Subject: Walk-behind broadcast spreader for lawns and paths

We sell garden equipment to householders and small caretaking firms. They need a two-wheeled, hand-pushed broadcast spreader for fertiliser and grass seed in summer and salt in winter. We expect to sell 20,000 a year.

It should hold 40 litres and carry 40 kg. One pass at about 5 km/h should cover a strip about 3 m wide. The user must be able to return to the same spreading rate, shut the flow off completely when stopping, and not have granules thrown at his legs. Shutting it, even on trapped granules, should take no more than 50 N of hand force.

It has to pass a 750 mm garden gate, and one person must be able to lift it into a car, so no more than 15 kg empty. On level turf, full, it should need no more than 100 N of push. Hands belong 900 to 1,050 mm above the ground while walking. Lawns slope sideways by up to 15 degrees. It must stand by itself, full or empty. People will lean on the handle with 150 N and shove any control with 150 N; nothing may break or bend.

Fertiliser and salt are corrosive and dusty, and few owners rinse their machines. We want five years of domestic use.

We already stock 4.00-6 pneumatic tyres (316 mm across) and tubes with the standard 11.5 mm valve. Please use these.

Works cost should stay below 45 euros, tyres included.

Our factory has presses, tube and wire benders, welding, machining, powder coating and injection moulding. Regular suppliers do casting, forging, rotational and blow moulding, sintering, plating, rubber, springs and standard hardware.

The designer's answer:

## What the machine has to carry

I expect 12 kg empty, so 52 kg full, or 510 N on two tyres. With an assumed rolling resistance of 0.1 on turf, that takes 51 N of the 100 N push. The other 49 N, acting at the tyre's 158 mm radius, could put 7.7 Nm into the drive. I size it for 9 Nm.

The 750 mm gate limits the track, and the 15 degree slope asks for a wide one. Tyre centres 530 mm apart do both. Even with all the mass taken at 600 mm height, it would tip only at atan(265/600), about 24 degrees.

## Turning a slow axle into a fast spinner

At 5 km/h the wheels turn at 84 rpm, and the spinner needs several times that about an upright shaft. A sealed bevel gearbox would do it, but needs a housing, seals and accurate bearing seats. The 45 euro aim decides against it. I use an open face gear: a flat 3 mm stainless disc, 158 mm across, with 36 radial slots, driving a six-tooth pinion. The ratio is 6, so the spinner turns at 504 rpm. Grit falls through the slots, and one press stroke makes slots, bore and rim true to each other. The pinion is a toothed plate on a round hub, both formed along one axis, so it is sintered.

An acetal support rides on the axle and holds the shaft's foot, so the axle itself sets the pinion's height. The hopper's floor guides the shaft's top.

The spinner is a moulded PP disc, 236 mm across, with four vanes. It runs 305 mm above the ground. Without friction, granules would leave the 104 mm vane tips at 5.5 × √2 = 7.8 m/s and fall for 0.25 s: 1.9 m to either side. Five to one, with 30 slots on a 135 mm disc, would need less push and run a slower open mesh, but with friction I estimate only 2.5 m in all from it. Six to one gives 2.5 × 6/5 = 3.0 m.

A steel shield behind the frame's legs spans heights from 132 to 193 mm above the axle, past the disc at 147 and the vane tops at 166.

## Axle and wheels

Driving both wheels would make one tyre skid in every turn, so only the left wheel is bolted to the axle. The right one runs free.

The axle is 5/8 inch S355 tube with a 2.5 mm wall. Each wheel's 255 N acts 83 mm outside the middle of the frame's bush, which gives 21.2 Nm between the bushes. At the gear pin's 4 mm hole, the weakest section, that is about 109 MPa before any rise at the hole's edge. Solid bar would add about 0.45 kg.

All axle bearings are acetal bushes. They run dry, do not rust, and cost less than sealed ball bearings. The rims are moulded PP: a pressed steel rim would need a welded hub and a coating that salt gets under. Two slides form the tyre's well.

## A hopper with an accurate floor

Rotational moulding gives a cheap tool, but a slow cycle and a floor too uneven for a gate. At 20,000 a year an injection mould pays, and it forms ports, pegs and screw bosses along its pull. Walls are 3 mm PP; the floor is 4 mm, to keep a full load off the gate. The shoulders rest on the frame and take four M6 bolts.

## Shutting off and finding the rate again

A sliding gate needs straight guides, which pack with dust. Mine turns about the spinner shaft's bush. It is a 3 mm stainless plate with three openings that match three ports, carried at its edge by nylon clips with 0.6 mm of play. It swings 20 degrees. The ports narrow toward the centre because the gate moves less there: at 26 mm radius it moves 9.1 mm across a 7 mm port, leaving about 2 mm of overlap.

A cable only pulls, and would need a return spring. Rods push and pull. The funnel stands between lever and gate, so a long rod rocks a bell crank behind it, and a short rod turns the gate. Threaded ends adjust the shut position. The long rod is 8 mm thick against buckling, and its ends are turned down to 6 mm for the ball joints.

The lever is 5 mm S355 steel, 130 mm long and 19 mm wide, and swings 56 degrees. At 6 mm, the ball joint's stud would be too short for its nut. A wave washer brakes it, so it stays where it is left. A nylon stop, clamped in a curved slot beside a struck scale, marks the rate. A tab on the gauge ends the travel at shut.

## Frame and handle

Two side tubes, 25 × 1.5 mm, run from the axle up and back, then fold forward under the hopper's shoulders. This leaves the spinner clear between them. Pressing their feet flat makes seats for the axle bushes without welded plates. Cross tubes and shield tie them together. The upper cross tube has a 2.5 mm wall, because the handle twists it, most of all when parked: 150 N × 0.553 m = 83 Nm.

The handle is a welded T, bolted into a folded bracket. At the upper bolt the stem of the parked machine sees 150 N × 426 mm = 64 Nm, or 104 MPa on its 614 mm³ section.

A U-shaped stand reaches the ground 330 mm behind the axle. Parked, the machine leans back 9 degrees, which moves a load 400 mm above the axle 63 mm to the rear.

Frame and handle are powder coated after welding. The drive, gate and agitator are stainless, as they live in the granules. Lever, crank, rods and axle are zinc plated, which is cheaper.

## What is bought

Tyres, tubes, ball joints for the rods, pins, washers and fasteners are standard items.

## Order of assembly

1. Weld and coat the frame and the handle. Fit stand, plugs and axle bushes.
2. Join gear, support, pinion, shaft and spinner on the bench. Hold them in the frame, push the axle through and pin it.
3. Fit the wheels, then the left wheel's drive bolt.
4. Bolt on the handle and stick the warning label on its stem. Add gauge, lever, stop, knob, crank and rods.
5. Fit bush, gate and clips to the upturned hopper. Lower it over the shaft, nut the short rod to the gate and bolt the hopper down.
6. Add felt washer and agitator from above, then set the rods with the gate shut.

## Check against the brief

Three changes called for below are not in the model yet: ball joints, a crank lug and a gate arm worked out for the hardest shove on the lever, a seat for the gauge shaped to the round stem, and a stronger shut tab. The warning label is not drawn either.

- **40 litres:** met, at an estimated 47 to the lip. Parked, the hopper leans 9 degrees and would hold only about 39 of a liquid. Granules and seed keep a slope of 25 degrees or more, so they can still be filled along the lip to the full 47.
- **3 m strip:** to be tested. The 3.0 m at six to one is an estimate, to be measured; five to one would miss, with about 2.5 m. The tyres' tops stand 11 mm above the disc and catch what flies straight sideways; if that leaves gaps, the disc has to go higher.
- **Repeatable rate:** met in ordinary use by stop and scale.
- **Complete shut-off:** to be tested. The 2 mm overlap shrinks to an estimated 1.8 mm as the frame sags under 40 kg.
- **Legs protected:** to be tested; the shield covers the vanes' full height.
- **50 N to shut:** to be tested. Ordinary use needs about 13 N. For crushing granules I allow 10 Nm at the gate, which averages 10 / 2.8 / 0.13 = 27 N. The linkage's changing ratio and friction would bring the peak to about 55 N on a 110 mm lever; the 130 mm lever needs 55 × 110 / 130 = 47 N. As the 10 Nm is a guess, that is to be measured on trapped granules.
- **750 mm gate:** met, 650 mm over the grips.
- **15 kg:** met, 12 kg.
- **100 N push:** to be tested; 51 N is rolling, before the spinner's share.
- **Hand height:** met, about 980 mm with the spinner level, within 900 to 1,050.
- **15 degree slope:** met, with tipping at 24 degrees or more.
- **Standing alone:** met, full or empty, as the weight rests between the axle and the stand 330 mm behind it. Leaning on the handle with 150 N tips an empty one back. With the grips 770 mm behind the axle, a stand to prevent that would have to reach back at least 150 × 770 / (150 + 118) = 431 mm, into the walker's stride. A printed label on the stem warns against leaning on it instead. As the brief expects leaning, the buyer has still to be asked whether that will do.
- **40 kg and 150 N on the handle:** met by the tubes of frame and handle, at 104 MPa or less; the axle's holes, which bend to and fro at every turn, and the welds have to be worked out for fatigue and tested, the PP hopper and rims for creep.
- **150 N on the control:** missed in the linkage, at the gauge's seat and at the shut tab. Pushed along its swing, the lever bends at no more than 150 × 130 / 301 = 65 MPa. Shoved sideways, its 5 mm thickness sees 150 × 120 / 79 = 228 MPa, which S355 bears; at 4 mm it would see 150 × 120 / 50.7 = 355 MPa, its whole yield strength. The same shove rocks the flat gauge on the round stem with up to 150 N × 130 mm = 19.5 Nm. If its two M6 bolts alone take that, they see 19,500 / (2 × 12.7) = 768 MPa in bending, above the 640 MPa of grade 8.8, so the gauge needs a seat shaped to the stem. If the gate is caked shut, the long rod takes 150 × 130 / 58 = 336 N. If the gate sticks almost fully open, the rod acts only about 30 mm from the pivot; a shove to open it further puts 150 × 130 / 30 = 650 N on the rod. A 6 mm rod would buckle near 400 N; the 8 mm rod holds to near 400 × (8/6)⁴ = 1,260 N. The bell crank raises the 650 N to about 650 × 53 / 40 = 860 N on the short rod, which at 200 mm between its balls does not buckle. The long rod's ball joints and the crank's lug have to be worked out for the 650 N, the short rod's ball joints and the gate's arm for the 860 N, as the rods do not give way before them. The shut tab gets 590 N, which bends its root at 590 × 5 / 18 = 164 MPa; DC01 is sure of only 140, so the tab has to be wider or of stronger steel. The rate stop may slide, so the setting can be lost though nothing breaks.
- **Five years:** to be tested. The open gear wears, there is no clutch for a jammed spinner, and plated parts will rust first. A jam can load the drive past 9 Nm, up to the left tyre's grip; that has to be worked out, and a shear pin or clutch added if anything would break. Plated parts that seize in a salt test have to become stainless.
- **Stocked tyres and tubes:** met, with 152 mm bead seats and 11.5 mm valve holes.
- **45 euros:** not costed; parts and labour have to be priced before release. The open gear, plain bushes, single driven wheel and plated controls serve it.

design.py (build123d, millimetres) builds the pieces and their assembly, and ends with product, the parts list, where each made piece names the folder of its shop programs. Its other words: bodies: what moves as one, the first standing still; joins: how the copies of a body hold; joints: a tree, each at 0 in the pose drawn; stops: copies that meet at the end of a range; loops: pins that close a linkage; couples: gears, screws, belts and cables; rolls: how it runs on the floor; order: each copy with the way it comes from, and how far; show: about six seconds of the product at work; set: formed after fitting; along: threaded on before the wire is fixed; carries: the load of its use; yearly: how many are made in a year; spec: the ratings, loads, sizes and flows of such a product. Part 1 of 2:

FILE: design.py
"""Walk-behind broadcast spreader for 40 kg, with an open face gear and a rotary gate."""
from math import asin, cos, degrees, pi, radians, sin, sqrt, tan

from build123d import *


def polar(r, angle, x=0):
    """A point in the side view: r from the axle, at an angle from the rear toward the top."""
    return Vector(x, r * cos(radians(angle)), r * sin(radians(angle)))


# Sizes run from the middle of the axle: x along it, y to the rear, z up the spinner shaft.
TILT = 9  # parked, the machine leans back on its stand
DRAFT, CHAMFER = 0.6, 0.5
PLAY, BARB, SLIT_ANGLE = 0.2, 0.35, 24  # across a running fit; of the bushes that snap in
M5_HOLE, M6_HOLE, PIVOT_HOLE = 5.5, 6.6, 6.2
BASE = (Align.CENTER, Align.CENTER, Align.MIN)

# Wheels: tyre 4.00-6
TYRE_R, CROWN_R, WHEEL_X, TREAD_PITCHES, TREAD_DEPTH = 158, 66, 265, 24, 3.5
STAR, STAR_ANGLE = [(8.5, 0), (4.5, 3), (5, 7), (2.5, 7), (0, 10.5), (-2.5, 7), (-5, 7), (-4.5, 3)], 9
BLOCK, BLOCK_ANGLE = [(0, -9), (6, -6), (5.5, 22), (-5.5, 22), (-6, -6)], 41
RING, NIBS = [(123, 51.2), (125, 52.3), (128, 50.3)], [(101, 52), (118, 52)]  # on each sidewall
TYRE_INSIDE = [(90, 35), (128, 36), (147, 0)]
BEAD_R, BEAD_Z, FLANGE_R, RIM_HALF, WEB = 76, 45, 88, 52, 3.5  # seat for a 6 inch tyre at 2 bar
WELL = [(57.5, 0), (61, 18, 30), (BEAD_R, TYRE_INSIDE[0][1], 4), (BEAD_R, BEAD_Z, 4.5)]  # wide bends carry the beads' thrust
HUB_D, HUB_IN, HUB_OUT, RIBS, RIB_H = 31, 67, 27, 6, 21
HUB_BORE, DIAPHRAGM = 23, (-22, -19)  # the rim is moulded through a disc in its bore, which is then drilled out
VALVE_D, VALVE_PAD, VALVE = 11.5, 17, Pos(65, 0, 31) * Rot(0, -48, 0)  # the standard 0.453 inch valve hole (TR13)
DRIVE_CLOCK, IDLE_CLOCK = 120, 88

# Frame; weld beads are left undrawn
TUBE, BAR, TUBE_WALL = 25, 22, 1.5
RUN_OUT = 1.2  # diameters from a pressed flat to the round tube
SIDE_X, BED_Z, BED_FRONT, SIDE_R = 178, 314, -112, 70
LEG_ANGLE, LEG_TIP, LEG_FLAT = 50, 19, 46
KNEE = polar(BED_Z / sin(radians(LEG_ANGLE)), LEG_ANGLE)
UPPER_ANGLE, UPPER_FLAT, UPPER_L, NOTCH_AT = 8, 2, 2 * SIDE_X - 0.3, -0.3  # the notches follow the bend of the side tubes
UPPER_WALL = 2.5  # the handle twists this tube
UPPER = KNEE - Vector(0, SIDE_R / tan(radians(LEG_ANGLE / 2)), SIDE_R) + polar(SIDE_R, UPPER_ANGLE)
LOWER_AT, LOWER_FLAT, LOWER_L = 119, 24, 368
SHIELD_AT, SHIELD_L, SHIELD_W, SHIELD_T = 224, 378, 80, 2
STAND_AT, STAND_X = 153, SIDE_X - (TUBE + BAR) / 2
STAND_TIP, STAND_FLAT, STAND_R, STAND_BOLTS, STAND_LUG_W, STAND_LUG_T = 12, 49, 70, (23, 51), 34, 3
STAND_L = (TYRE_R - BAR / 2 + STAND_AT * sin(radians(LEG_ANGLE - TILT))) / cos(radians(LEG_ANGLE - TILT))
STAND_PATH = [(STAND_X, STAND_TIP, 0), (STAND_X, STAND_L, 0), (-STAND_X, STAND_L, 0), (-STAND_X, STAND_TIP, 0)]
VENT_D, DRAIN_AT = 3, 40  # closed tubes have a vent, the side tubes a drain at the foot
PLUG_CAP, PLUG_PARTING, PLUG_L, PLUG_R, PLUG_WALL, PLUG_FINS = 6, 2.5, 15, 9.8, 1.5, (3, 7, 11)

# Handle
TEE, STEM_ANGLE, STEM_L, STEM_EAR = Vector(0, 603, 787), 54, 666, 4
GAUGE_BOLTS = (67, 121)  # down the stem
STEM_BOLTS = (526, 646)
HANDLEBAR_HALF, HANDLEBAR_R = [(88, 0, 0), (192, 35, 48), (319, 58, 29)], 66
HANDLEBAR_PATH = [(-x, y, z) for x, y, z in HANDLEBAR_HALF[::-1]] + HANDLEBAR_HALF
GRIP_L, GRIP_D, GRIP_END, GRIP_FLANGE, GRIP_FLANGE_D, FLUTES = 108, 28, 3, 3, 33, 12
BRACKET_T, BRACKET_R, BRACKET_W, BRACKET_WEB = 4, 4, TUBE + 0.6, (-STEM_L, 14 - STEM_BOLTS[0])  # room for the powder coat
SADDLE = (UPPER - TEE).rotate(Axis.X, -STEM_ANGLE)  # the upper cross tube, along (Y) and above (Z) the stem

# Hopper. A ring: height, half width, half length, corner radius, and how far its inside lies up and in, in walls
WALL, HOPPER_Y, FLOOR_Z, SHOULDER_Z, TOP_Z = 3, 4, 200, BED_Z + TUBE / 2, 543
SUMP_Z, SUMP_R, FLOOR_T = 195, 64, 4  # the thicker floor keeps a full load off the gate
SUMP_TOP = SUMP_Z + FLOOR_T
FUNNEL = [(FLOOR_Z, 91, 81, 18, FLOOR_T / WALL, 0.35), (SHOULDER_Z, 166, 158, 20, 1, 0.55)]
SHOULDER, MOUTH = (SHOULDER_Z, 201, 177, 32, 1, 0.8), (TOP_Z, 277, 218, 60, 0, 1.05)
BLEND = [(384, 208, 201, 52, 0, 1.05), (398, 211, 205.5, 55.5, 0, 1.05), (412, 216.5, 208, 57, 0, 1.05)]
LIP_W, LIP_H = 17, 13
HOPPER_BOLTS = (-72, 88)
PORT_ANGLES, PORT = (15, 60, 105), [(26, -3.5, 3), (58, -9, 6), (58, 9, 6), (26, 3.5, 3)]
NECK_D, NECK_L, NECK_FLANGE, CUP_D, CUP_BORE, FELT_T, FELT_SQUEEZE = 14, 9, 2, 21, 16, 3, 1  # the felt is drawn before its cup squeezes it

# Gate and its linkage
GATE_R, GATE_HUB, GATE_T, GATE_PLAY, GATE_SECTOR, GATE_ARM_W = 68, 20, 3, 0.3, 255, 24
GATE_Z = SUMP_Z - GATE_PLAY - GATE_T
GATE_EYE, GATE_SWING = Vector(118, 0).rotate(Axis.Z, 5), 20
CLIP_R, CLIP_W, CLIP_T, CLIP_HOLE = 76, 14, 3, 3.8
CLIPS = [Pos(Z=FLOOR_Z) * Rot(Z=angle) * Pos(CLIP_R, 0) for angle in (45, 135, 225)]
PEG_AT, PEG_D, BOSS_D, BOSS_H, PILOT_D, PILOT_L = 8, 4, 8, 13.5, 2.8, 11  # a peg keys each clip, screwed from below into a blind boss
GAUGE = [(4, -12, 6), (54, 52, 14), (28, 76, 40), (-15, 76, 6), (-66, 6, 8), (-66, -12, 6)]
GAUGE_T, LEVER_T, LEVER_W, LEVER_BOSS, LEVER_L, ARM = 3, 5, 19, 24, 130, 58  # crank and lug are as thick as the lever
LEVER_ANGLE, TAIL_ANGLE, LEVER_SWING = 124, 268, 56
TAB_W, TAB_H, TAB_R = 12, 5, 1.5
TAB = Rot(Z=LEVER_ANGLE + LEVER_SWING - STEM_ANGLE) * Pos(33, LEVER_W / 2 - TAB_R)
SLOT_R, SLOT_W, STOP_D, STOP_L = 52, 5.6, 14, 8  # a wing nut clamps the stop to the gauge
STOP_ANGLE = LEVER_ANGLE - degrees(asin((LEVER_W + STOP_D) / 2 / SLOT_R))
TICKS, TICK_R, TICK_L, TICK_W, TICK_DEPTH = 9, 61, 4, 1, 0.3  # on the lever's side
TICK_STEP = LEVER_SWING / (TICKS - 1)
WASHER_T, NYLON_T, WAVE_T, WAVE_ROOM = 1.6, 2, 0.5, 0.7  # wave washers, 2 high when free and drawn flat, press in that room and brake lever and crank
SLEEVE_D, SLEEVE_FLANGE_D, SLEEVE_FLANGE = 10, 20, 3  # both turn on sleeves that their bolts clamp tight
SLEEVE_L = 2 * NYLON_T + LEVER_T + WAVE_ROOM
GAUGE_X = TUBE / 2
LEVER_X = GAUGE_X + GAUGE_T + NYLON_T
PIVOT = TEE - polar(GAUGE_BOLTS[0], STEM_ANGLE)
KNOB_L, KNOB_D, KNOB_TIP, KNOB_FLOOR, KNOB_FLANGE, KNOB_SKIRT, KNOB_RIBS = 33.5, 33, 21.5, 3, 2, 2.3, 12
LUG_X, LUG_L, CRANK_ARM, CRANK_IN, CRANK_OUT, CRANK_SWING = 88, 46, 48, 302, 246, 48.5  # bell crank behind the funnel
CRANK = UPPER + polar(LUG_L, UPPER_ANGLE)
CRANK_X = LUG_X + LEVER_T + NYLON_T
ROD_D, LONG_ROD_D, ROD_THREAD, ROD_IN = 6, 8, 20, 9  # the threads set the shut gate
BALL_D, BALL_H, SOCKET_L, SOCKET_THREAD, STUD_THREAD = 10, 11, 25, 11.5, 12.5  # the rod ends are angle joints DIN 71802 M6
BALLS = [PIVOT + polar(ARM, TAIL_ANGLE, LEVER_X - BALL_H), CRANK + polar(ARM, CRANK_IN, CRANK_X - BALL_H),
         CRANK + polar(CRANK_ARM, CRANK_OUT, CRANK_X + LEVER_T + BALL_H), GATE_EYE + (0, 0, GATE_Z - BALL_H)]
ROD_L, LINK_L = ((b - a).length - 2 * (SOCKET_L - ROD_IN) for a, b in (BALLS[:2], BALLS[2:]))

# Drive
AXLE_D, AXLE_BORE, AXLE_WALL, AXLE_L, SHAFT_D = 5 / 8 * IN, 16.1, 2.5, 614, 10
BUSH_D, BUSH_FLANGE_D, BUSH_FLANGE, AXLE_BUSH_L, WHEEL_BUSH_L, AXLE_WASHER_T = 24, 28, 2, 19, 18, 3
SLOTS, TEETH, PINION_ROOT = 36, 6, 9.5
TOOTH = [(9, 2), (12, 3, 1.5), (15, 1.2, 1.5)]  # the slots' edges push on its undercut flank until the next, relieved tip is well inside its slot
GEAR_D, GEAR_T, GEAR_R, GEAR_SLOT = 158, 3, 68.4, (11.5, 6.8)
GEAR_X = PINION_ROOT + 0.5  # the driving plate straddles the pinion's pitch circle
GEAR_HUB_D, GEAR_HUB_L, GEAR_HUB_BORE, GEAR_BORE, SPIGOT_D = 25, 20, 16, 20, 19.8
PINION_Z, PINION_T, PINION_H, PINION_HUB = 66.4, 3, 15, 16
SUPPORT_D, SUPPORT_RING, SUPPORT_H, SUPPORT_BACK = 17, 24, 57, 9
SHAFT_FOOT, SHAFT_TOP = 11, 213
JOURNAL_D, JOURNAL_Z = 8, 116
KEEPER, KEEPER_D, KEEPER_L, GROOVE_D, GROOVE_W = Vector(0, 5, 18), 2, 14, 7.4, 3  # a pin in a groove keeps the shaft down
SPINNER_Z, SPINNER_D, SPINNER_T, SPINNER_HUB = 147, 236, 3, 15
VANES, VANE_R, VANE_H, VANE_CLOCK = 4, 104, 19, 24
PIN_D, PIN_L, GEAR_PIN_D, GEAR_PIN_L, SPLIT_PIN_D, DRIVE_HOLE = 3, 16, 4, 24, 3.2, 5.2
PINION_PIN, SPINNER_PIN = PINION_Z + 10, SPINNER_Z + 14
GEAR_PIN = GEAR_X + 13
SUPPORT_PIN = -SUPPORT_BACK - AXLE_WASHER_T - 1.7
END_PIN, DRIVE_BOLT = WHEEL_X + HUB_OUT + BUSH_FLANGE + AXLE_WASHER_T + 2.2, 210
AGITATOR_D, AGITATOR_R, AGITATOR_Z = 2.5, 4, SUMP_TOP + NECK_FLANGE + FELT_T + 2.5
AGITATOR_PATH = [(58, 0, 0), (-29, 0, 0), (-29, 11, 0), (-19, 11, 0), (-7.5, 2.2, 0), (0, 6, 0), (7.5, 2.2, 0), (16, 8, 0)]
AXLE_HOLES = [(-END_PIN, SPLIT_PIN_D), (SUPPORT_PIN, SPLIT_PIN_D), (GEAR_PIN, GEAR_PIN_D), (DRIVE_BOLT, DRIVE_HOLE), (END_PIN, SPLIT_PIN_D)]
SHAFT_HOLES = [(PINION_PIN, PIN_D), (SPINNER_PIN, PIN_D), (AGITATOR_Z, AGITATOR_D + PLAY)]


def side_path(side):
    """A side tube's corners, from the tip below the axle to the front end."""
    return [p + (side * SIDE_X, 0, 0) for p in (polar(-LEG_TIP, LEG_ANGLE), KNEE, Vector(0, BED_FRONT, BED_Z))]


def taper(depth):
    """How far a moulded wall of that depth leans."""
    return depth * tan(radians(DRAFT))


def outline(corners):
    """A face from corners (x, y) or (x, y, radius)."""
    with BuildSketch() as face:
        with BuildLine():
            Polyline([c[:2] for c in corners], close=True)
        make_face()
        for x, y, radius in (c for c in corners if len(c) == 3):
            fillet(face.vertices().sort_by_distance((x, y, 0))[0], radius)
    return face.sketch


def mirrored(corners):
    """The other half of a profile, in the order that carries it on."""
    return [(r, -z, *radius) for r, z, *radius in corners[::-1]]


def turned(corners):
    """A solid about Z from corners (r, z) or (r, z, radius)."""
    with BuildPart() as solid:
        with BuildSketch(Plane.XZ):
            add(outline(corners))
        revolve()
    return solid.part


def pressed_end(d, wall, flat, flush):
    """A tube's end pressed shut along X, its tip at the origin, round again up Z."""
    width, aside = pi * (d - wall) / 2 + wall, flush * (d / 2 - wall)
    with BuildPart() as end:
        for inset, mode in ((0, Mode.ADD), (wall, Mode.SUBTRACT)):
            with BuildSketch(Pos(aside, 0, flat)):
                SlotOverall(width - 2 * inset, max(2 * (wall - inset), 0.1), rotation=90)
            with BuildSketch(Plane.XY.offset(flat + RUN_OUT * d)):
                Circle(d / 2 - inset)
            loft(ruled=True, mode=mode)
        extrude(end.faces().sort_by(Axis.Z)[0], flat)
    return end.part


def bent(corners, d, radius=0, wall=TUBE_WALL, flat=0, pressed=(None, None), flush=False):
    """Tube or wire through corners; pressed gives the way in which each end is pressed flat."""
    points, ends = [Vector(c) for c in corners], []
    for tip, inner, way in zip((0, -1), (1, -2), pressed):
        if way:
            along = (points[inner] - points[tip]).normalized()
            ends.append(Plane(points[tip], way, along) * pressed_end(d, wall, flat, flush))
            points[tip] += along * (flat + RUN_OUT * d)
    with BuildPart() as tube:
        with BuildLine():
            FilletPolyline(points, radius=radius) if radius else Line(points)
        with BuildSketch(Plane(points[0], z_dir=points[1] - points[0])):
            Circle(d / 2)
            if wall:
                Circle(d / 2 - wall, mode=Mode.SUBTRACT)
        sweep()
        for end in ends:
            add(end)
    return tube.part


def make_side_tube(side):
    with BuildPart() as tube:
        add(bent(side_path(side), TUBE, SIDE_R, flat=LEG_FLAT, pressed=((side, 0, 0), None), flush=True))
        with Locations(Plane.YZ):
            Hole(BUSH_D / 2)
        with Locations(Plane(polar(DRAIN_AT, LEG_ANGLE, side * (SIDE_X + TUBE / 2)), z_dir=(1, 0, 0))):
            Hole(VENT_D / 2, 2 * TUBE_WALL)
        with Locations([(side * SIDE_X, y, BED_Z) for y in HOPPER_BOLTS]):
            Hole(M6_HOLE / 2, TUBE)
    return tube.part


def make_cross_tube(length, flat, wall=TUBE_WALL):
    with BuildPart() as tube:
        add(bent([(0, 0, -length / 2), (0, 0, length / 2)], BAR, wall=wall, flat=flat, pressed=((1, 0, 0), (1, 0, 0))))
        Cylinder(VENT_D / 2, BAR, rotation=(0, 90, 0), align=BASE, mode=Mode.SUBTRACT)
    return tube.part


def make_upper_cross_tube():
    with BuildPart() as tube:
        add(make_cross_tube(UPPER_L, UPPER_FLAT, UPPER_WALL))
        with Locations([Pos(NOTCH_AT, 0, end * UPPER_L / 2) * Rot(X=90) for end in (-1, 1)]):
            Hole(TUBE / 2)
    return tube.part


def make_stand():
    with BuildPart() as stand:
        add(bent(STAND_PATH, BAR, STAND_R, flat=STAND_FLAT, pressed=((1, 0, 0), (-1, 0, 0)), flush=True))
        with Locations([Pos(Y=y) * Rot(Y=90) for y in STAND_BOLTS]):
            Hole(M6_HOLE / 2)
        with Locations((0, STAND_L)):
            Cylinder(VENT_D / 2, BAR, rotation=(90, 0, 0), align=BASE, mode=Mode.SUBTRACT)
    return stand.part


def make_stand_lug():
    root, tip, half = sqrt(STAND_LUG_T * (TUBE - STAND_LUG_T)), STAND_TIP + STAND_FLAT, STAND_LUG_W / 2
    with BuildPart() as lug:
        with BuildSketch():
            add(outline([(root, -half, 1.5), (tip, -half, 10), (tip, half, 10), (root, half, 1.5)]))
            with Locations([(x, 0) for x in STAND_BOLTS]):
                Circle(PIVOT_HOLE / 2, mode=Mode.SUBTRACT)
        extrude(amount=STAND_LUG_T)
    return lug.part


def make_shield():
    with BuildPart() as shield:
        with BuildSketch():
            RectangleRounded(SHIELD_W, SHIELD_L, 2)
        extrude(amount=SHIELD_T)
    return shield.part


def bracket_cheek():
    """The stem bracket's side: X up the stem from the handlebar, Y toward the cross tube."""
    low, high, x, y = *BRACKET_WEB, SADDLE.Y, SADDLE.Z
    with BuildSketch() as cheek:
        add(outline([(low, -40), (high, -40), (high, 12, 8), (x + 20, y - 2, 8), (x - 18, y - 2, 2), (x - 18, y - 13, 6), (low, -6, 3)]))
        with Locations((x, y)):
            Circle(BAR / 2, mode=Mode.SUBTRACT)
        with Locations([(-down, 0) for down in STEM_BOLTS]):
            Circle(M6_HOLE / 2, mode=Mode.SUBTRACT)
    return cheek.sketch


def make_stem_bracket():
    with BuildPart() as bracket:
        with BuildSketch(Plane.YZ), Locations((50 - TUBE / 2, 0)):
            RectangleRounded(100 + 2 * BRACKET_T, BRACKET_W + 2 * BRACKET_T, BRACKET_R + BRACKET_T)
            RectangleRounded(100, BRACKET_W, BRACKET_R, mode=Mode.SUBTRACT)
        extrude(amount=-2 * STEM_L)
        extrude(bracket_cheek(), TUBE, both=True, mode=Mode.INTERSECT)
    return bracket.part


def make_crank_lug():
    with BuildPart() as lug:
        with BuildSketch():
            add(outline([(4, -16, 1.5), (LUG_L + 10, -9, 9), (LUG_L + 10, 9, 9), (4, 16, 1.5)]))
            Circle(BAR / 2, mode=Mode.SUBTRACT)
            with Locations((LUG_L, 0)):
                Circle(PIVOT_HOLE / 2, mode=Mode.SUBTRACT)
        extrude(amount=LEVER_T)
    return lug.part


def make_tube_plug():
    tip = TUBE / 2 - TUBE_WALL + 0.3  # three thin fins fold back in the tube
    fins = [(r, -z - down) for z in PLUG_FINS for r, down in ((PLUG_R, 0), (tip, 0.1), (tip, 0.6), (PLUG_R, 1.1))]
    groove = [(TUBE / 2, PLUG_PARTING), (TUBE / 2 - 0.4, PLUG_PARTING - 0.5), (TUBE / 2, PLUG_PARTING - 1)]
    return turned([(0, PLUG_CAP), (6, PLUG_CAP, 20), (TUBE / 2 - 0.1, PLUG_CAP - 2, 1.5), *groove, (TUBE / 2, 0), (PLUG_R, 0), *fins, (PLUG_R, -PLUG_L),
                   (PLUG_R - PLUG_WALL + taper(PLUG_L + PLUG_CAP), -PLUG_L), (PLUG_R - PLUG_WALL, PLUG_CAP - PLUG_WALL, 2), (0, PLUG_CAP - PLUG_WALL)])


def make_stem():
    with BuildPart() as stem:
        with BuildSketch(Plane.YZ.offset(-STEM_L)):
            Circle(TUBE / 2)
            Circle(TUBE / 2 - TUBE_WALL, mode=Mode.SUBTRACT)
        extrude(amount=STEM_L - STEM_EAR)
        Hole(BAR / 2)
        with Locations([(-down, 0) for down in GAUGE_BOLTS + STEM_BOLTS]):
            Hole(M6_HOLE / 2)
    return stem.part


def make_handlebar():
    return bent(HANDLEBAR_PATH, BAR, HANDLEBAR_R)


def make_grip():
    bore, r, end = BAR / 2 - 0.5, GRIP_D / 2, GRIP_L - GRIP_END  # the bore is stretched over the bar
    with BuildPart() as grip:
        add(turned([(bore, 0), (GRIP_FLANGE_D / 2, 0, 1), (GRIP_FLANGE_D / 2, GRIP_FLANGE, 1), (r, GRIP_FLANGE + 1.5, 2), (r, end - 1),
                    (r + 0.6, end, 1), (r + 0.6, GRIP_L, 1.5), (2.5, GRIP_L), (2.5, end), (bore, end)]))
        with BuildSketch(Plane.XY.offset(8)), PolarLocations(r + 0.9, FLUTES, 180 / FLUTES):
            Circle(1.6)
        extrude(amount=end - 12, mode=Mode.SUBTRACT)
    return grip.part

def tub(wall):
    """The hopper's body without its lip, that far inside its skin."""
    rise = wall * FLOOR_T / WALL
    with BuildPart() as body:
        for rings in (FUNNEL, [SHOULDER, BLEND[0]], BLEND, [BLEND[-1], MOUTH]):
            for z, x, y, radius, up, inward in rings:
                with BuildSketch(Pos(0, HOPPER_Y, z + up * wall)):
                    RectangleRounded(2 * (x - inward * wall), 2 * (y - inward * wall), radius - inward * wall)
            loft()
        floor, shoulder, _ = body.faces().filter_by(Plane.XY).sort_by(Axis.Z)
        fillet(floor.edges() + shoulder.outer_wire().edges(), 10 - wall)
        fillet(body.faces().filter_by(Plane.XY).sort_by(Axis.Z)[1].inner_wires()[0].edges(), 1.5 + wall)
        add(turned([(0, SUMP_Z + rise), (SUMP_R - rise / 2, SUMP_Z + rise, 4 - wall), (SUMP_R + 3.5 - rise / 2, FLOOR_Z + rise, 1.5 + wall),
                    (CLIP_R, FLOOR_Z + rise), (0, FLOOR_Z + 2 * WALL)]))
    return body.part


def lip(wall):
    """The slab of the turned-over rim, that far inside its skin."""
    _, x, y, radius, *_ = MOUTH
    with BuildPart() as slab:
        for z, out in ((TOP_Z - LIP_H, LIP_W - wall), (TOP_Z - wall, LIP_W - 2 - 0.85 * wall)):
            with BuildSketch(Pos(0, HOPPER_Y, z)):
                RectangleRounded(2 * (x + out), 2 * (y + out), radius + out)
        loft(ruled=True)
        fillet(slab.edges().group_by(Axis.Z)[-1], 9 - wall)
    return slab.part


def ports():
    """The three outlets, alike in floor and gate."""
    with BuildSketch() as holes, Locations([Rot(Z=angle) for angle in PORT_ANGLES]):
        add(outline(PORT))
    return holes.sketch

def make_hopper(drilled=True):
    with BuildPart() as hopper:
        add(lip(0))
        add(lip(WALL), mode=Mode.SUBTRACT)
        add(tub(0))
        add(tub(WALL), mode=Mode.SUBTRACT)
        under, top = hopper.faces().filter_by(Plane.XY).sort_by(Axis.Z)[-2:]
        fillet(under.inner_wires()[0].edges(), 1.5)
        fillet(top.inner_wires()[0].edges(), 1.5 + WALL)
        extrude(Pos(Z=SUMP_Z) * ports(), FLOOR_T, mode=Mode.SUBTRACT)
        with Locations(CLIPS):
            add(turned([(0, 1), (BOSS_D / 2 + 0.3, 1), (BOSS_D / 2, BOSS_H, 3), (0, BOSS_H)]))
            Cone(PILOT_D / 2, PILOT_D / 2 - taper(PILOT_L), PILOT_L, align=BASE, mode=Mode.SUBTRACT)
            with Locations((PEG_AT, 0)):
                add(turned([(0, 0), (PEG_D / 2, 0), (PEG_D / 2 - taper(CLIP_T), -CLIP_T, 0.8), (0, -CLIP_T)]))
        with Locations([(x, y, SHOULDER_Z) for x in (-SIDE_X, SIDE_X) for y in HOPPER_BOLTS]):
            Hole(M6_HOLE / 2, 2 * WALL)
        if drilled:
            with Locations((0, 0, SUMP_TOP)):
                Hole(NECK_D / 2, FLOOR_T)
    return hopper.part


def make_hopper_bush():  # its cup holds the felt, and its barb also centres the gate
    bore, r, top, catch = (JOURNAL_D + PLAY) / 2, NECK_D / 2, NECK_FLANGE + FELT_T, -FLOOR_T - PLAY
    return turned([(bore, NECK_FLANGE), (CUP_BORE / 2, NECK_FLANGE), (CUP_BORE / 2 + 0.1, top), (CUP_D / 2 - 0.1, top), (CUP_D / 2, NECK_FLANGE), (CUP_D / 2, 0),
                   (r, 0), (r, catch), (r + BARB, catch), (r + BARB, 1.4 - NECK_L), (r - BARB, -NECK_L), (bore + taper(NECK_L), -NECK_L), (bore, 0)])


def make_felt_washer():
    return make_washer(JOURNAL_D - FELT_SQUEEZE, CUP_BORE + FELT_SQUEEZE, FELT_T)


def make_agitator():
    return bent(AGITATOR_PATH, AGITATOR_D, AGITATOR_R, wall=0)


def make_gate():
    x, y, half = GATE_EYE.X + 10, GATE_EYE.Y, GATE_ARM_W / 2
    with BuildPart() as gate:
        with BuildSketch() as plate:
            with BuildLine():
                rim = CenterArc((0, 0), GATE_R, -GATE_SWING, GATE_SECTOR)
                Polyline(rim @ 1, (0, 0), rim @ 0)
            make_face()
            Circle(GATE_HUB)
            add(outline([(GATE_HUB, -6), (x, y - half), (x, y + half), (0, 15)]))
            fillet(plate.vertices(), 5)
            add(ports(), mode=Mode.SUBTRACT)
            Circle((NECK_D + PLAY) / 2 + BARB, mode=Mode.SUBTRACT)
            with Locations(GATE_EYE):
                Circle(PIVOT_HOLE / 2, mode=Mode.SUBTRACT)
        extrude(amount=GATE_T)
    return gate.part


def make_gate_clip():
    edge, ledge, tail = GATE_R + 0.5 - CLIP_R, GATE_Z - GATE_PLAY - FLOOR_Z, PEG_AT + PEG_D + 1
    with BuildPart() as clip:
        with BuildSketch(Plane.XZ):
            add(outline([(tail, 0), (edge + 0.2, 0), (edge, ledge), (edge - 6, ledge), (edge - 5.9, ledge - CLIP_T, 1), (edge + 2.7, ledge - CLIP_T, 1.5),
                         (edge + 2.9, -CLIP_T, 1), (tail - 0.1, -CLIP_T, 1)]))
        extrude(amount=CLIP_W, both=True)
        with BuildSketch():
            Rectangle(3 * CLIP_W, CLIP_W)
        extrude(amount=CLIP_W, dir=(0, 0, -1), taper=1, mode=Mode.INTERSECT)
        Hole(CLIP_HOLE / 2)
        with Locations((PEG_AT, 0)):
            Hole((PEG_D + PLAY) / 2)
    return clip.part


def gauge_plate():
    """The gauge without its tab: X up the stem, the lever's pivot at the origin."""
    with BuildSketch() as plate:
        add(outline(GAUGE))
        with BuildLine(mode=Mode.PRIVATE):
            slot = CenterArc((0, 0), SLOT_R, STOP_ANGLE - STEM_ANGLE - 1.7, LEVER_SWING + 3.4)
        SlotArc(slot, SLOT_W, mode=Mode.SUBTRACT)
        with Locations((0, 0), (GAUGE_BOLTS[0] - GAUGE_BOLTS[1], 0)):
            Circle(PIVOT_HOLE / 2, mode=Mode.SUBTRACT)
        with Locations(TAB):
            RectangleRounded(TAB_W + 2 * GAUGE_T, TAB_H + 2 * GAUGE_T, 1.5, align=(Align.CENTER, Align.MIN), mode=Mode.SUBTRACT)
    return plate.sketch


def gauge_ticks():
    with BuildSketch(Plane.XY.offset(GAUGE_T)) as ticks, PolarLocations(TICK_R, TICKS, STOP_ANGLE - STEM_ANGLE, TICKS * TICK_STEP):
        SlotCenterToCenter(TICK_L, TICK_W)
    return ticks.sketch


def make_gauge():
    top = GAUGE_T + TAB_H
    with BuildPart() as gauge:
        extrude(gauge_plate(), GAUGE_T)
        with BuildSketch(TAB * Plane.YZ.location):
            add(outline([(-1, 0), (TAB_R + GAUGE_T, 0, TAB_R + GAUGE_T), (TAB_R + GAUGE_T, top), (TAB_R, top), (TAB_R, GAUGE_T, TAB_R), (-1, GAUGE_T)]))
        extrude(amount=TAB_W / 2, both=True)
        extrude(gauge_ticks(), -TICK_DEPTH, mode=Mode.SUBTRACT)
    return gauge.part


def make_lever():
    eyes = [Vector(LEVER_L, 0), Vector(ARM, 0).rotate(Axis.Z, TAIL_ANGLE - LEVER_ANGLE)]
    with BuildPart() as lever:
        with BuildSketch() as flat:
            for eye in eyes:
                SlotCenterPoint(eye / 2, eye, LEVER_W)
            Circle(LEVER_BOSS / 2)
            fillet(flat.vertices().sort_by_distance((0, 0, 0))[:4], 5)
            Circle((SLEEVE_D + PLAY) / 2, mode=Mode.SUBTRACT)
            with Locations(eyes[1]):
                Circle(PIVOT_HOLE / 2, mode=Mode.SUBTRACT)
            with Locations(eyes[0]):
                Circle(M5_HOLE / 2, mode=Mode.SUBTRACT)
        extrude(amount=LEVER_T)
    return lever.part


def make_knob_half():
    with BuildPart() as knob:  # it bears on the lever at z = 0
        add(turned([(0, -KNOB_SKIRT), (KNOB_D / 2, -KNOB_SKIRT), (KNOB_D / 2 - 0.2, KNOB_FLANGE, 0.8), (KNOB_TIP / 2, KNOB_FLANGE),
                    (KNOB_TIP / 2 - 0.5, KNOB_L, 1), (0, KNOB_L)]))
        with BuildPart(mode=Mode.PRIVATE) as rib:
            for z, r, width in ((KNOB_FLANGE, KNOB_D / 2 - 1.1, 3), (KNOB_L - 2, KNOB_TIP / 2, 2.2)):
                with BuildSketch(Pos(r, 0, z)):
                    RectangleRounded(8, width, 0.9, align=(Align.MAX, Align.CENTER))
            loft()
        with PolarLocations(0, KNOB_RIBS):
            add(rib.part)
        add(turned([(0, KNOB_FLOOR), (7.9, KNOB_FLOOR, 1), (8.3, KNOB_L), (0, KNOB_L)]), mode=Mode.SUBTRACT)
        with BuildSketch():
            SlotCenterPoint((-KNOB_D, 0), (0, 0), LEVER_W + 2 * PLAY)
        extrude(amount=-KNOB_SKIRT, mode=Mode.SUBTRACT)
        Hole(M5_HOLE / 2)
    return knob.part


def make_rate_stop():  # its bore clears the bolt's square neck
    return turned([(4, 0), (STOP_D / 2, 0), (STOP_D / 2 - 0.08, STOP_L, 0.5), (2.7, STOP_L), (2.8, 1.5), (4, 1.5)])


def make_bell_crank():
    eyes = [Vector(ARM, 0).rotate(Axis.Z, CRANK_IN), Vector(CRANK_ARM, 0).rotate(Axis.Z, CRANK_OUT)]
    with BuildPart() as crank:
        with BuildSketch():
            add(outline([(0, 0), *((eye.X, eye.Y) for eye in eyes)]))
            offset(amount=LEVER_BOSS / 2)
            Circle((SLEEVE_D + PLAY) / 2, mode=Mode.SUBTRACT)
            with Locations(eyes):
                Circle(PIVOT_HOLE / 2, mode=Mode.SUBTRACT)
        extrude(amount=LEVER_T)
    return crank.part


def make_pivot_sleeve():
    bore, r, rim, top = PIVOT_HOLE / 2, SLEEVE_D / 2, SLEEVE_FLANGE_D / 2, SLEEVE_L + SLEEVE_FLANGE
    return turned([(bore, 0), (r, 0, 0.3), (r, SLEEVE_L, 0.2), (rim, SLEEVE_L, 0.5), (rim, top, 0.5), (bore, top)])


def make_rod(length, d=ROD_D):
    with BuildPart() as rod:
        Cylinder(ROD_D / 2, length, align=BASE)
        chamfer(rod.edges().filter_by(GeomType.CIRCLE), CHAMFER)
        if d > ROD_D:  # a thicker rod is turned down for its threads
            with Locations((0, 0, ROD_THREAD)):
                Cylinder(d / 2, length - 2 * ROD_THREAD, align=BASE)
    return rod.part


def make_axle():
    with BuildPart() as axle:
        Cylinder(AXLE_D / 2, AXLE_L)
        chamfer(axle.edges().filter_by(GeomType.CIRCLE), CHAMFER)
        Hole(AXLE_D / 2 - AXLE_WALL)
        for z, d in AXLE_HOLES:
            with Locations(Pos(Z=z) * Rot(Y=90)):
                Hole(d / 2)
    return axle.part


def bush(length, *barrel):
    """A flanged bush for the axle; barrel is its outside, from the flange on."""
    bore, rim, waist = AXLE_BORE / 2, BUSH_FLANGE_D / 2, (BUSH_FLANGE - length) / 2
    mouth = bore + taper(BUSH_FLANGE - waist)
    return turned([(bore, waist), (mouth, BUSH_FLANGE), (rim - 0.1, BUSH_FLANGE), (rim, BUSH_FLANGE / 2), (rim - 0.1, 0), *barrel, (mouth, -length)])


def make_axle_bush():
    r, catch = BUSH_D / 2, -2 * (TUBE_WALL + PLAY)
    with BuildPart() as clip:  # the slit closes to pass the barb, and then the axle keeps it spread
        add(bush(AXLE_BUSH_L, (r, 0), (r, catch), (r + BARB, catch), (r - 0.1, -12), (10.6, -13), (10.5, CHAMFER - AXLE_BUSH_L), (10.5 - CHAMFER, -AXLE_BUSH_L)))
        with BuildSketch(Plane.XZ.rotated((0, 0, 90 - SLIT_ANGLE / 2))):
            Rectangle(BUSH_FLANGE_D, 3 * AXLE_BUSH_L, align=(Align.MIN, Align.CENTER))
        revolve(revolution_arc=SLIT_ANGLE, mode=Mode.SUBTRACT)
    return clip.part


def make_wheel_bush():  # it slides into the hub, where a washer traps it
    r, half, root = (BUSH_D - PLAY) / 2, M5_HOLE / 2, WHEEL_X - HUB_IN - DRIVE_BOLT + 3.2
    with BuildPart() as sleeve:
        add(bush(WHEEL_BUSH_L, (r, 0), (r - taper(WHEEL_BUSH_L), -WHEEL_BUSH_L, CHAMFER)))
        with BuildSketch(Plane.YZ):  # the fork lets the drive bolt clamp the hub on the axle
            add(outline([(-half, root, 2), (half, root, 2), (half + 0.3, -WHEEL_BUSH_L), (-half - 0.3, -WHEEL_BUSH_L)]))
        extrude(amount=BUSH_D, both=True, mode=Mode.SUBTRACT)
    return sleeve.part


def make_face_gear():
    with BuildPart() as gear:
        with BuildSketch():
            Circle(GEAR_D / 2)
            Circle(GEAR_BORE / 2, mode=Mode.SUBTRACT)
            with PolarLocations(GEAR_R, SLOTS):
                SlotOverall(*GEAR_SLOT, mode=Mode.SUBTRACT)
        extrude(amount=GEAR_T)
    return gear.part


def make_gear_hub():
    bore, r, spigot = GEAR_HUB_BORE / 2, GEAR_HUB_D / 2, SPIGOT_D / 2
    with BuildPart() as hub:  # the spigot that centres the gear starts at z = 0
        add(turned([(bore, 0), (spigot - CHAMFER, 0), (spigot, CHAMFER), (spigot, GEAR_T), (r, GEAR_T), (r, GEAR_HUB_L), (bore, GEAR_HUB_L)]))
        with Locations(Pos(Z=GEAR_PIN - GEAR_X) * Rot(Y=90)):
            Hole(GEAR_PIN_D / 2)
    return hub.part


def make_pinion(drilled=True):
    with BuildPart() as pinion:
        with BuildSketch() as star:
            Circle(PINION_ROOT)
            with PolarLocations(0, TEETH):
                add(outline((TOOTH + mirrored(TOOTH))[::-1]))
            fillet(star.vertices().sort_by_distance((0, 0, 0))[:2 * TEETH], 0.6)
        extrude(amount=PINION_T)
        Cylinder(PINION_HUB / 2, PINION_H, align=BASE)
        Hole(SHAFT_D / 2 + 0.05)
        if drilled:
            with Locations(Pos(Z=PINION_PIN - PINION_Z) * Rot(X=90)):
                Hole(PIN_D / 2)
    return pinion.part


def make_shaft_support():
    bore, r, nose = AXLE_BORE / 2, SUPPORT_RING / 2, GEAR_X - 0.1
    with BuildPart() as support:
        add(turned([(0, -SUPPORT_BACK), (r - 0.2, -SUPPORT_BACK, 0.5), (r, 0), (r - 0.2, nose, 0.5), (0, nose)]), rotation=(0, 90, 0))
        add(turned([(0, 0), (SUPPORT_D / 2, 0), (SUPPORT_D / 2, SUPPORT_H, 1), (0, SUPPORT_H)]))
        with Locations((0, 0, SUPPORT_H)):
            Hole((SHAFT_D + PLAY) / 2, SUPPORT_H - SHAFT_FOOT)
        with Locations(Pos(KEEPER) * Rot(Y=90)):
            Hole(KEEPER_D / 2)
        add(turned([(0, -SUPPORT_BACK), (bore + taper(SUPPORT_BACK), -SUPPORT_BACK), (bore, 0), (bore + taper(nose), nose), (0, nose)]),
            rotation=(0, 90, 0), mode=Mode.SUBTRACT)
    return support.part


def make_spinner_shaft():
    r, journal = SHAFT_D / 2, JOURNAL_D / 2
    with BuildPart() as shaft:
        add(turned([(0, SHAFT_FOOT), (r - CHAMFER, SHAFT_FOOT), (r, SHAFT_FOOT + CHAMFER), (r, JOURNAL_Z), (journal, JOURNAL_Z, 0.4),
                    (journal, SHAFT_TOP - CHAMFER), (journal - CHAMFER, SHAFT_TOP), (0, SHAFT_TOP)]))
        with Locations((0, 0, KEEPER.Z - GROOVE_W / 2)):
            add(make_washer(GROOVE_D, 2 * SHAFT_D, GROOVE_W), mode=Mode.SUBTRACT)
        for z, d in SHAFT_HOLES:
            with Locations(Pos(Z=z) * Rot(X=90)):
                Hole(d / 2)
    return shaft.part


def make_spinner(drilled=True):
    r, hub, t = SPINNER_D / 2, SPINNER_HUB / 2, SPINNER_T
    with BuildPart() as spinner:
        add(turned([(0, -2 * t), (hub, -2 * t), (hub + 0.2, -t, 1), (r - t, -t, 1), (r - t + 0.4, -2 * t), (r, -2 * t), (r - 0.3, 0, 2),
                    (hub + 0.2, 0, 1), (hub - 0.1, VANE_H + 2, 0.5), (0, VANE_H + 2)]))
        with BuildPart(mode=Mode.PRIVATE) as vane:
            with BuildSketch(Plane.YZ):
                add(outline([(0, -1), (3, -1), (3, 0), (1.2, 0, 0.8), (1.2 - taper(VANE_H), VANE_H), (0, VANE_H)]))
                mirror(about=Plane.YZ)
            extrude(amount=VANE_R)
            fillet(vane.edges().filter_by(Axis.Y).sort_by_distance((VANE_R, 0, VANE_H))[0], 4)
        with PolarLocations(0, VANES, VANE_CLOCK):
            add(vane.part)
        Hole(JOURNAL_D / 2 + 0.05)
        if drilled:
            with Locations(Pos(Z=SPINNER_PIN - SPINNER_Z) * Rot(X=90)):
                Hole(PIN_D / 2)
    return spinner.part


def make_rim(drilled=True):
    r, seat, web, (low, high) = HUB_D / 2, BUSH_D / 2, WEB / 2, DIAPHRAGM
    half = [*WELL[1:], (FLANGE_R, BEAD_Z + 1.5, 1.5), (FLANGE_R, RIM_HALF, 2), (83.5, RIM_HALF, 1), (82, RIM_HALF - 1.5, 1),
            (71.2, RIM_HALF - 1.5, 8), (71, 36.5, 8), (56.8, 20, 33), (53.3, web, 1.5), (r + taper(HUB_IN), web, 1)]
    hub = [(r, HUB_OUT, 1), (seat, HUB_OUT), (seat - taper(HUB_OUT - high), high), (0, high), (0, low), (seat - taper(HUB_IN + low), low), (seat, -HUB_IN), (r, -HUB_IN, 1)]
    with BuildPart() as rim:  # Z points outboard
        add(turned([WELL[0], *half, *hub, *mirrored(half)]))
        for drop, d in ((0, VALVE_PAD), (4, VALVE_PAD + 0.4)):
            with BuildSketch(Pos(Z=-drop) * VALVE):
                Circle(d / 2)
        loft()
        with BuildPart(mode=Mode.PRIVATE) as rib:
            with BuildSketch(Plane.YZ.offset(r - 1)):
                add(outline([(-1.6, 0), (1.6, 0), (1.3, -RIB_H, 1), (-1.3, -RIB_H, 1)]))
            extrude(amount=BEAD_R)
            add(turned([(0, 0), (55.5, 0), (59.5, -RIB_H), (0, -RIB_H)]), mode=Mode.INTERSECT)
        with PolarLocations(0, RIBS):
            add(rib.part)
        if drilled:
            Hole(HUB_BORE / 2)
            with Locations(Pos(Z=DRIVE_BOLT - WHEEL_X) * Rot(Y=90)):
                Hole(DRIVE_HOLE / 2, HUB_D)
            with Locations(VALVE):
                Hole(VALVE_D / 2, 9)
    return rim.part


def tread():
    """One pitch of the tread: seven star studs, two ribs down each shoulder, and the sidewalls' vent nibs."""
    step = 360 / TREAD_PITCHES
    with BuildPart() as pitch:
        for row in range(-3, 4):
            with BuildSketch(Rot(Z=row % 2 * step / 2) * Pos(X=TYRE_R - CROWN_R) * Rot(Y=STAR_ANGLE * row) * Plane.YZ.offset(CROWN_R - 7).location):
                Polygon(*STAR, *((-x, -y) for x, y in STAR), align=None)
            extrude(amount=8)
        for side in (-1, 1):
            shoulder = Pos(X=TYRE_R - CROWN_R) * Rot(X=90 - 90 * side) * Rot(Y=-BLOCK_ANGLE) * Plane.YZ.offset(CROWN_R - 12).location
            with BuildSketch(*(Rot(Z=turn * step / 4) * shoulder for turn in (-1, 1))):
                add(outline(BLOCK))
            extrude(amount=13)
        with BuildSketch(Plane.XZ):
            with BuildLine():
                crown = CenterArc((CROWN_R - TYRE_R, 0), CROWN_R, 140, 80)
                fall = TangentArc(crown @ 0, (-RING[1][0], RING[0][1]), tangent=-(crown % 0))
                Line(fall @ 1, (-RING[1][0], 0))
                mirror(about=Plane.XZ)
            make_face()
        revolve(mode=Mode.INTERSECT)
        with Locations([Rot(Z=step / 2) * Pos(r, 0, side * z) for r, z in NIBS for side in (-1, 1)]):
            Cylinder(0.8, 7)
    return pitch.part

def make_tyre():
    step, tight = 360 / TREAD_PITCHES, BEAD_R - 0.3  # the beads grip their seats
    with BuildPart() as sector:
        with PolarLocations(0, 2, 0, step, endpoint=True):
            add(tread())
        split(bisect_by=Plane.ZX)
        split(bisect_by=Plane.XZ.rotated((0, 0, step)))
        with BuildSketch(Plane.XZ):
            with BuildLine():
                crown = CenterArc((TYRE_R - CROWN_R, 0), CROWN_R - TREAD_DEPTH, -50, 100, mode=Mode.PRIVATE)
                bead = Polyline(TYRE_INSIDE[0], (tight, TYRE_INSIDE[0][1]), (tight, BEAD_Z - 4), (BEAD_R + 4, BEAD_Z + 0.5), (FLANGE_R + 1, BEAD_Z + 1.6),
                                (FLANGE_R + 1, RIM_HALF - 2), (FLANGE_R + 3, RIM_HALF - 2), (FLANGE_R + 4, RIM_HALF - 2.5))
                ThreePointArc(bead @ 1, (108, 54), RING[0])
                ThreePointArc(RING)
                Line(RING[-1], crown @ 1)
                ThreePointArc(TYRE_INSIDE)
                mirror(about=Plane.XZ)
                add(crown)
            make_face()
        revolve(revolution_arc=step)
    skin = [face for face in sector.faces() if not any(face.is_coplanar(Plane.XZ.rotated((0, 0, cut))) for cut in (0, step))]
    return Solid(Shell([place * face for place in PolarLocations(0, TREAD_PITCHES) for face in skin]))


def make_inner_tube():
    foot, stem, knee = (VALVE_D - PLAY) / 2, 4, 5
    with BuildPart() as tube:
        with BuildSketch(Plane.XZ) as section:
            with BuildLine():
                bed = FilletPolyline([corner[:2] for corner in WELL[:3]], radius=WELL[1][2])
                Line(bed @ 1, TYRE_INSIDE[0])
                ThreePointArc(TYRE_INSIDE)
                mirror(about=Plane.XZ)
            make_face()
            offset(section.sketch, -1.2, kind=Kind.INTERSECTION, mode=Mode.SUBTRACT)
        revolve()
        with Locations(VALVE):
            add(turned([(0, -8), (foot, -8), (foot, 0.5), (stem, 3), (stem, knee), (0, knee)]))
        with Locations(VALVE * Pos(Z=knee) * Rot(Y=28)):
            Sphere(stem + 0.3)
            add(turned([(0, 0), (stem, 0), (stem, 6), (5, 6, 0.5), (4.7, 17, 1.5), (0, 17)]))
    return tube.part


def make_washer(bore, outside, thickness):
    with BuildPart() as washer:
        Cylinder(outside / 2, thickness, align=BASE)
        Hole(bore / 2)
    return washer.part


def hexagon(flats, height):
    with BuildPart() as head:
        with BuildSketch():
            RegularPolygon(flats / 2, 6, major_radius=False)
        extrude(amount=height)
        add(turned([(0, 0), (flats / 2, 0), ((flats + height) / 2, height / 2), (flats / 2, height), (0, height)]), mode=Mode.INTERSECT)
    return head.part


def make_bolt(d, length):
    with BuildPart() as bolt:
        add(hexagon(*{5: (8, 3.5), 6: (10, 4)}[d]))
        add(turned([(0, 0), (d / 2, 0), (d / 2, 0.6 - length), (d / 2 - 0.6, -length), (0, -length)]))
    return bolt.part

def make_locknut(d):
    flats, body, height = {5: (8, 4.7, 6.2), 6: (10, 5.2, 7)}[d]
    with BuildPart() as nut:
        add(hexagon(flats, body))
        with Locations((0, 0, body)):
            Cone(0.47 * flats, 0.4 * flats, height - body, align=BASE)
        Hole(d / 2)
    return nut.part


def make_jam_nut():
    with BuildPart() as nut:
        add(hexagon(10, 3))
        Hole(ROD_D / 2)
    return nut.part


def make_clip_screw():
    return turned([(0, 2.9), (3.3, 2.9, 1.5), (3.3, 0), (1.75, 0), (1.75, -10.2), (0.35, -13), (0, -13)])


def make_carriage_bolt():
    with BuildPart() as bolt:
        add(turned([(0, 3), (3, 3, 6), (6.5, 0.6), (6.5, 0), (2.5, 0), (2.5, -20), (0, -20)]))
        Box(5, 5, 3.5, align=(Align.CENTER, Align.CENTER, Align.MAX))
    return bolt.part


def make_wing_nut():
    with BuildPart() as nut:
        Cone(5, 4, 6.5, align=BASE)
        with BuildSketch(Plane.XZ):
            add(outline([(3, 2), (4.5, 2.3), (9.5, 6), (12.5, 11.5, 1), (8.5, 13, 1), (3, 6.5)]))
            mirror(about=Plane.YZ)
        extrude(amount=1, both=True)
        Hole(2.5)
    return nut.part


def make_split_pin():
    with BuildPart() as pin:  # along X through the axle, its legs spread
        Cylinder(1.45, AXLE_D + 3, rotation=(0, 90, 0))
        with Locations((-AXLE_D / 2 - 3.2, 0)):
            Torus(2.2, 0.8)
        with Locations([Pos(X=AXLE_D / 2 + 1) * Rot(Z=side * 82) * Rot(Y=90) for side in (-1, 1)]):
            Cylinder(0.8, 21, align=BASE)
    return pin.part


def make_ball_stud():
    with BuildPart() as stud:
        add(hexagon(8, 3))
        add(turned([(0, BALL_H), (2.5, BALL_H), (2.5, 0), (ROD_D / 2, 0), (ROD_D / 2, -STUD_THREAD), (0, -STUD_THREAD)]))
        with Locations((0, 0, BALL_H)):
            Sphere(BALL_D / 2)
    return stud.part


def make_ball_socket():
    with BuildPart() as socket:  # about the ball's centre, its shank along Z, open toward -X
        Sphere(7.4)
        Cylinder(5, SOCKET_L, align=BASE)
        Sphere(BALL_D / 2 + 0.05, mode=Mode.SUBTRACT)
        add(turned([(0, 0), (4.3, 0), (4.3, 3.2), (8, 5.8), (8, 8), (0, 8)]), rotation=(0, -90, 0), mode=Mode.SUBTRACT)
        with Locations((0, 0, SOCKET_L)):
            Hole(ROD_D / 2, SOCKET_THREAD)
    return socket.part


CHASSIS, AXLE = Pos(Z=TYRE_R) * Rot(X=-TILT), Vector()


def at(*point):
    """A place on the parked machine."""
    return CHASSIS * Pos(*point)


def across(point, x, angle=0, side=1):
    """A place at that point of the side view: Z along the axle toward that side, X at the angle."""
    return CHASSIS * Plane((x, point.Y, point.Z), polar(1, angle), (side, 0, 0)).location


def toward(ball, other, stud):
    """A socket's place: Z toward the rod's other end, X as near to its stud's axis as can be."""
    along = (other - ball).normalized()
    return CHASSIS * Plane(ball, Vector(stud) - along * along.dot(Vector(stud)), along).location


SIDES, FLIP = (1, -1), Rot(X=180)
wheels = [across(AXLE, WHEEL_X, DRIVE_CLOCK), across(AXLE, -WHEEL_X, IDLE_CLOCK, -1)]
eyes = [across(AXLE, side * (SIDE_X + TUBE / 2), -90 * side, side) for side in SIDES]
axle = across(AXLE, 0, DRIVE_CLOCK)
leg = at(0, 0, 0) * Rot(X=LEG_ANGLE - 90)  # Z up the side tubes' legs
lugs = [across(polar(STAND_AT, LEG_ANGLE), side * (SIDE_X - TUBE / 2), LEG_ANGLE - 90, side) for side in SIDES]
beds = [at(side * SIDE_X, y, BED_Z) for side in SIDES for y in HOPPER_BOLTS]
clips = [CHASSIS * place for place in CLIPS]
pivot, gauge_bolt, *stem_bolts = (across(TEE - polar(down, STEM_ANGLE), 0, STEM_ANGLE) for down in GAUGE_BOLTS + STEM_BOLTS)
sleeves = [pivot * Pos(Z=LEVER_X - NYLON_T), across(CRANK, CRANK_X - NYLON_T)]
grips = [at(TEE) * Plane(HANDLEBAR_PATH[tip], z_dir=Vector(HANDLEBAR_PATH[tip]) - HANDLEBAR_PATH[bend]).location for tip, bend in ((-1, -2), (0, 1))]
knob = across(PIVOT + polar(LEVER_L, LEVER_ANGLE), LEVER_X + LEVER_T / 2, LEVER_ANGLE)
stop = across(PIVOT + polar(SLOT_R, STOP_ANGLE), GAUGE_X, STOP_ANGLE)
studs = [across(BALLS[0], BALLS[0].X, 0, -1), across(BALLS[1], BALLS[1].X, 0, -1), across(BALLS[2], BALLS[2].X), at(BALLS[3]) * FLIP]
sockets = [toward(BALLS[k], BALLS[k ^ 1], stud) for k, stud in enumerate([(-1, 0, 0), (-1, 0, 0), (1, 0, 0), (0, 0, -1)])]

if __name__ == "__main__":
    rim, tyre, inner_tube, axle_bush, wheel_bush, plug = make_rim(), make_tyre(), make_inner_tube(), make_axle_bush(), make_wheel_bush(), make_tube_plug()
    grip, knob_half, clip, clip_screw, split_pin = make_grip(), make_knob_half(), make_gate_clip(), make_clip_screw(), make_split_pin()
    bolt, nut, small_nut, stud, socket = make_bolt(6, 40), make_locknut(6), make_locknut(5), make_ball_stud(), make_ball_socket()
    axle_washer, wide_washer, nylon_washer = make_washer(17, 30, AXLE_WASHER_T), make_washer(6.4, 18, WASHER_T), make_washer(10.5, 20, NYLON_T)
    short_bolt, long_bolt, shaft_pin, jam_nut, stand_lug = make_bolt(6, 16), make_bolt(6, 45), make_washer(1.8, PIN_D, PIN_L), make_jam_nut(), make_stand_lug()
    sleeve, wave_washer = make_pivot_sleeve(), make_washer(10.5, 20, WAVE_T)
    assembly = Compound(children=[
        CHASSIS * make_side_tube(1),  # Left side tube-1
        CHASSIS * make_side_tube(-1),  # Right side tube-1
        across(UPPER, 0, UPPER_ANGLE) * make_upper_cross_tube(),  # Upper cross tube-1
        across(polar(LOWER_AT, LEG_ANGLE), 0, LEG_ANGLE - 90) * Pos(X=-TUBE / 2 - TUBE_WALL) * make_cross_tube(LOWER_L, LOWER_FLAT),  # Lower cross tube-1
        leg * Pos(0, TUBE / 2, SHIELD_AT) * Rot(-90, 0, 90) * make_shield(),  # Shield-1
        across(TEE, 0, STEM_ANGLE) * make_stem_bracket(),  # Stem bracket-1
        across(UPPER, LUG_X, UPPER_ANGLE) * make_crank_lug(),  # Crank lug-1
        *[at(side * SIDE_X, BED_FRONT, BED_Z) * Rot(X=90) * plug for side in SIDES],  # Tube plug
        leg * Pos(Z=STAND_AT) * make_stand(),  # Stand-1
        *[lug * stand_lug for lug in lugs],  # Stand lug
        *[lug * Pos(x, 0, STAND_LUG_T) * short_bolt for lug in lugs for x in STAND_BOLTS],  # Stand bolt
        *[lug * Pos(x, 0, -2 * TUBE_WALL) * FLIP * nut for lug in lugs for x in STAND_BOLTS],  # Stand nut
        *[eye * axle_bush for eye in eyes],  # Axle bush
        axle * make_axle(),  # Axle-1
        across(AXLE, GEAR_X, 90) * make_face_gear(),  # Face gear-1
        axle * Pos(Z=GEAR_X) * make_gear_hub(),  # Gear hub-1
        axle * Pos(-GEAR_PIN_L / 2, 0, GEAR_PIN) * Rot(Y=90) * make_washer(2.4, GEAR_PIN_D, GEAR_PIN_L),  # Gear pin-1
        CHASSIS * make_shaft_support(),  # Shaft support-1
        *[eye * Pos(Z=BUSH_FLANGE + PLAY) * axle_washer for eye in eyes],  # Axle washer
        *[wheel * Pos(Z=HUB_OUT + BUSH_FLANGE + PLAY) * axle_washer for wheel in wheels],  # Axle washer
        axle * Pos(Z=-SUPPORT_BACK - 0.1) * FLIP * axle_washer,  # Axle washer-5
        *[axle * Pos(Z=side * END_PIN) * split_pin for side in SIDES],  # Split pin
        axle * Pos(Z=SUPPORT_PIN) * Rot(Z=180) * split_pin,  # Split pin-3
        *[wheel * rim for wheel in wheels],  # Rim
        *[wheel * tyre for wheel in wheels],  # Tyre
        *[wheel * inner_tube for wheel in wheels],  # Inner tube
        *[wheel * end * wheel_bush for wheel in wheels for end in (Pos(Z=HUB_OUT), Pos(Z=-HUB_IN) * FLIP)],  # Wheel bush
        axle * Pos(-HUB_D / 2 - 0.2, 0, DRIVE_BOLT) * Rot(Y=-90) * make_bolt(5, 40),  # Drive bolt-1
        axle * Pos(HUB_D / 2 + 0.2, 0, DRIVE_BOLT) * Rot(Y=90) * small_nut,  # Drive nut-1
        CHASSIS * make_spinner_shaft(),  # Spinner shaft-1
        across(KEEPER, 0) * Cylinder(KEEPER_D / 2, KEEPER_L),  # Keeper pin-1
        at(0, 0, PINION_Z) * make_pinion(),  # Pinion-1
        at(0, 0, SPINNER_Z) * make_spinner(),  # Spinner-1
        *[at(0, PIN_L / 2, z) * Rot(X=90) * shaft_pin for z in (PINION_PIN, SPINNER_PIN)],  # Shaft pin
        CHASSIS * make_hopper(),  # Hopper-1
        *[bed * Pos(Z=TUBE / 2 + WALL) * wide_washer for bed in beds],  # Hopper washer
        *[bed * Pos(Z=TUBE / 2 + WALL + WASHER_T) * bolt for bed in beds],  # Hopper bolt
        *[bed * Pos(Z=-TUBE / 2) * FLIP * nut for bed in beds],  # Hopper nut
        at(0, 0, SUMP_TOP) * make_hopper_bush(),  # Hopper bush-1
        at(0, 0, SUMP_TOP + NECK_FLANGE) * make_felt_washer(),  # Felt washer-1
        at(0, 0, AGITATOR_Z) * Rot(Z=90) * make_agitator(),  # Agitator-1
        at(0, 0, GATE_Z) * make_gate(),  # Gate-1
        *[place * clip for place in clips],  # Gate clip
        *[place * Pos(Z=-CLIP_T) * FLIP * clip_screw for place in clips],  # Clip screw
        across(TEE, 0, STEM_ANGLE) * make_stem(),  # Stem-1
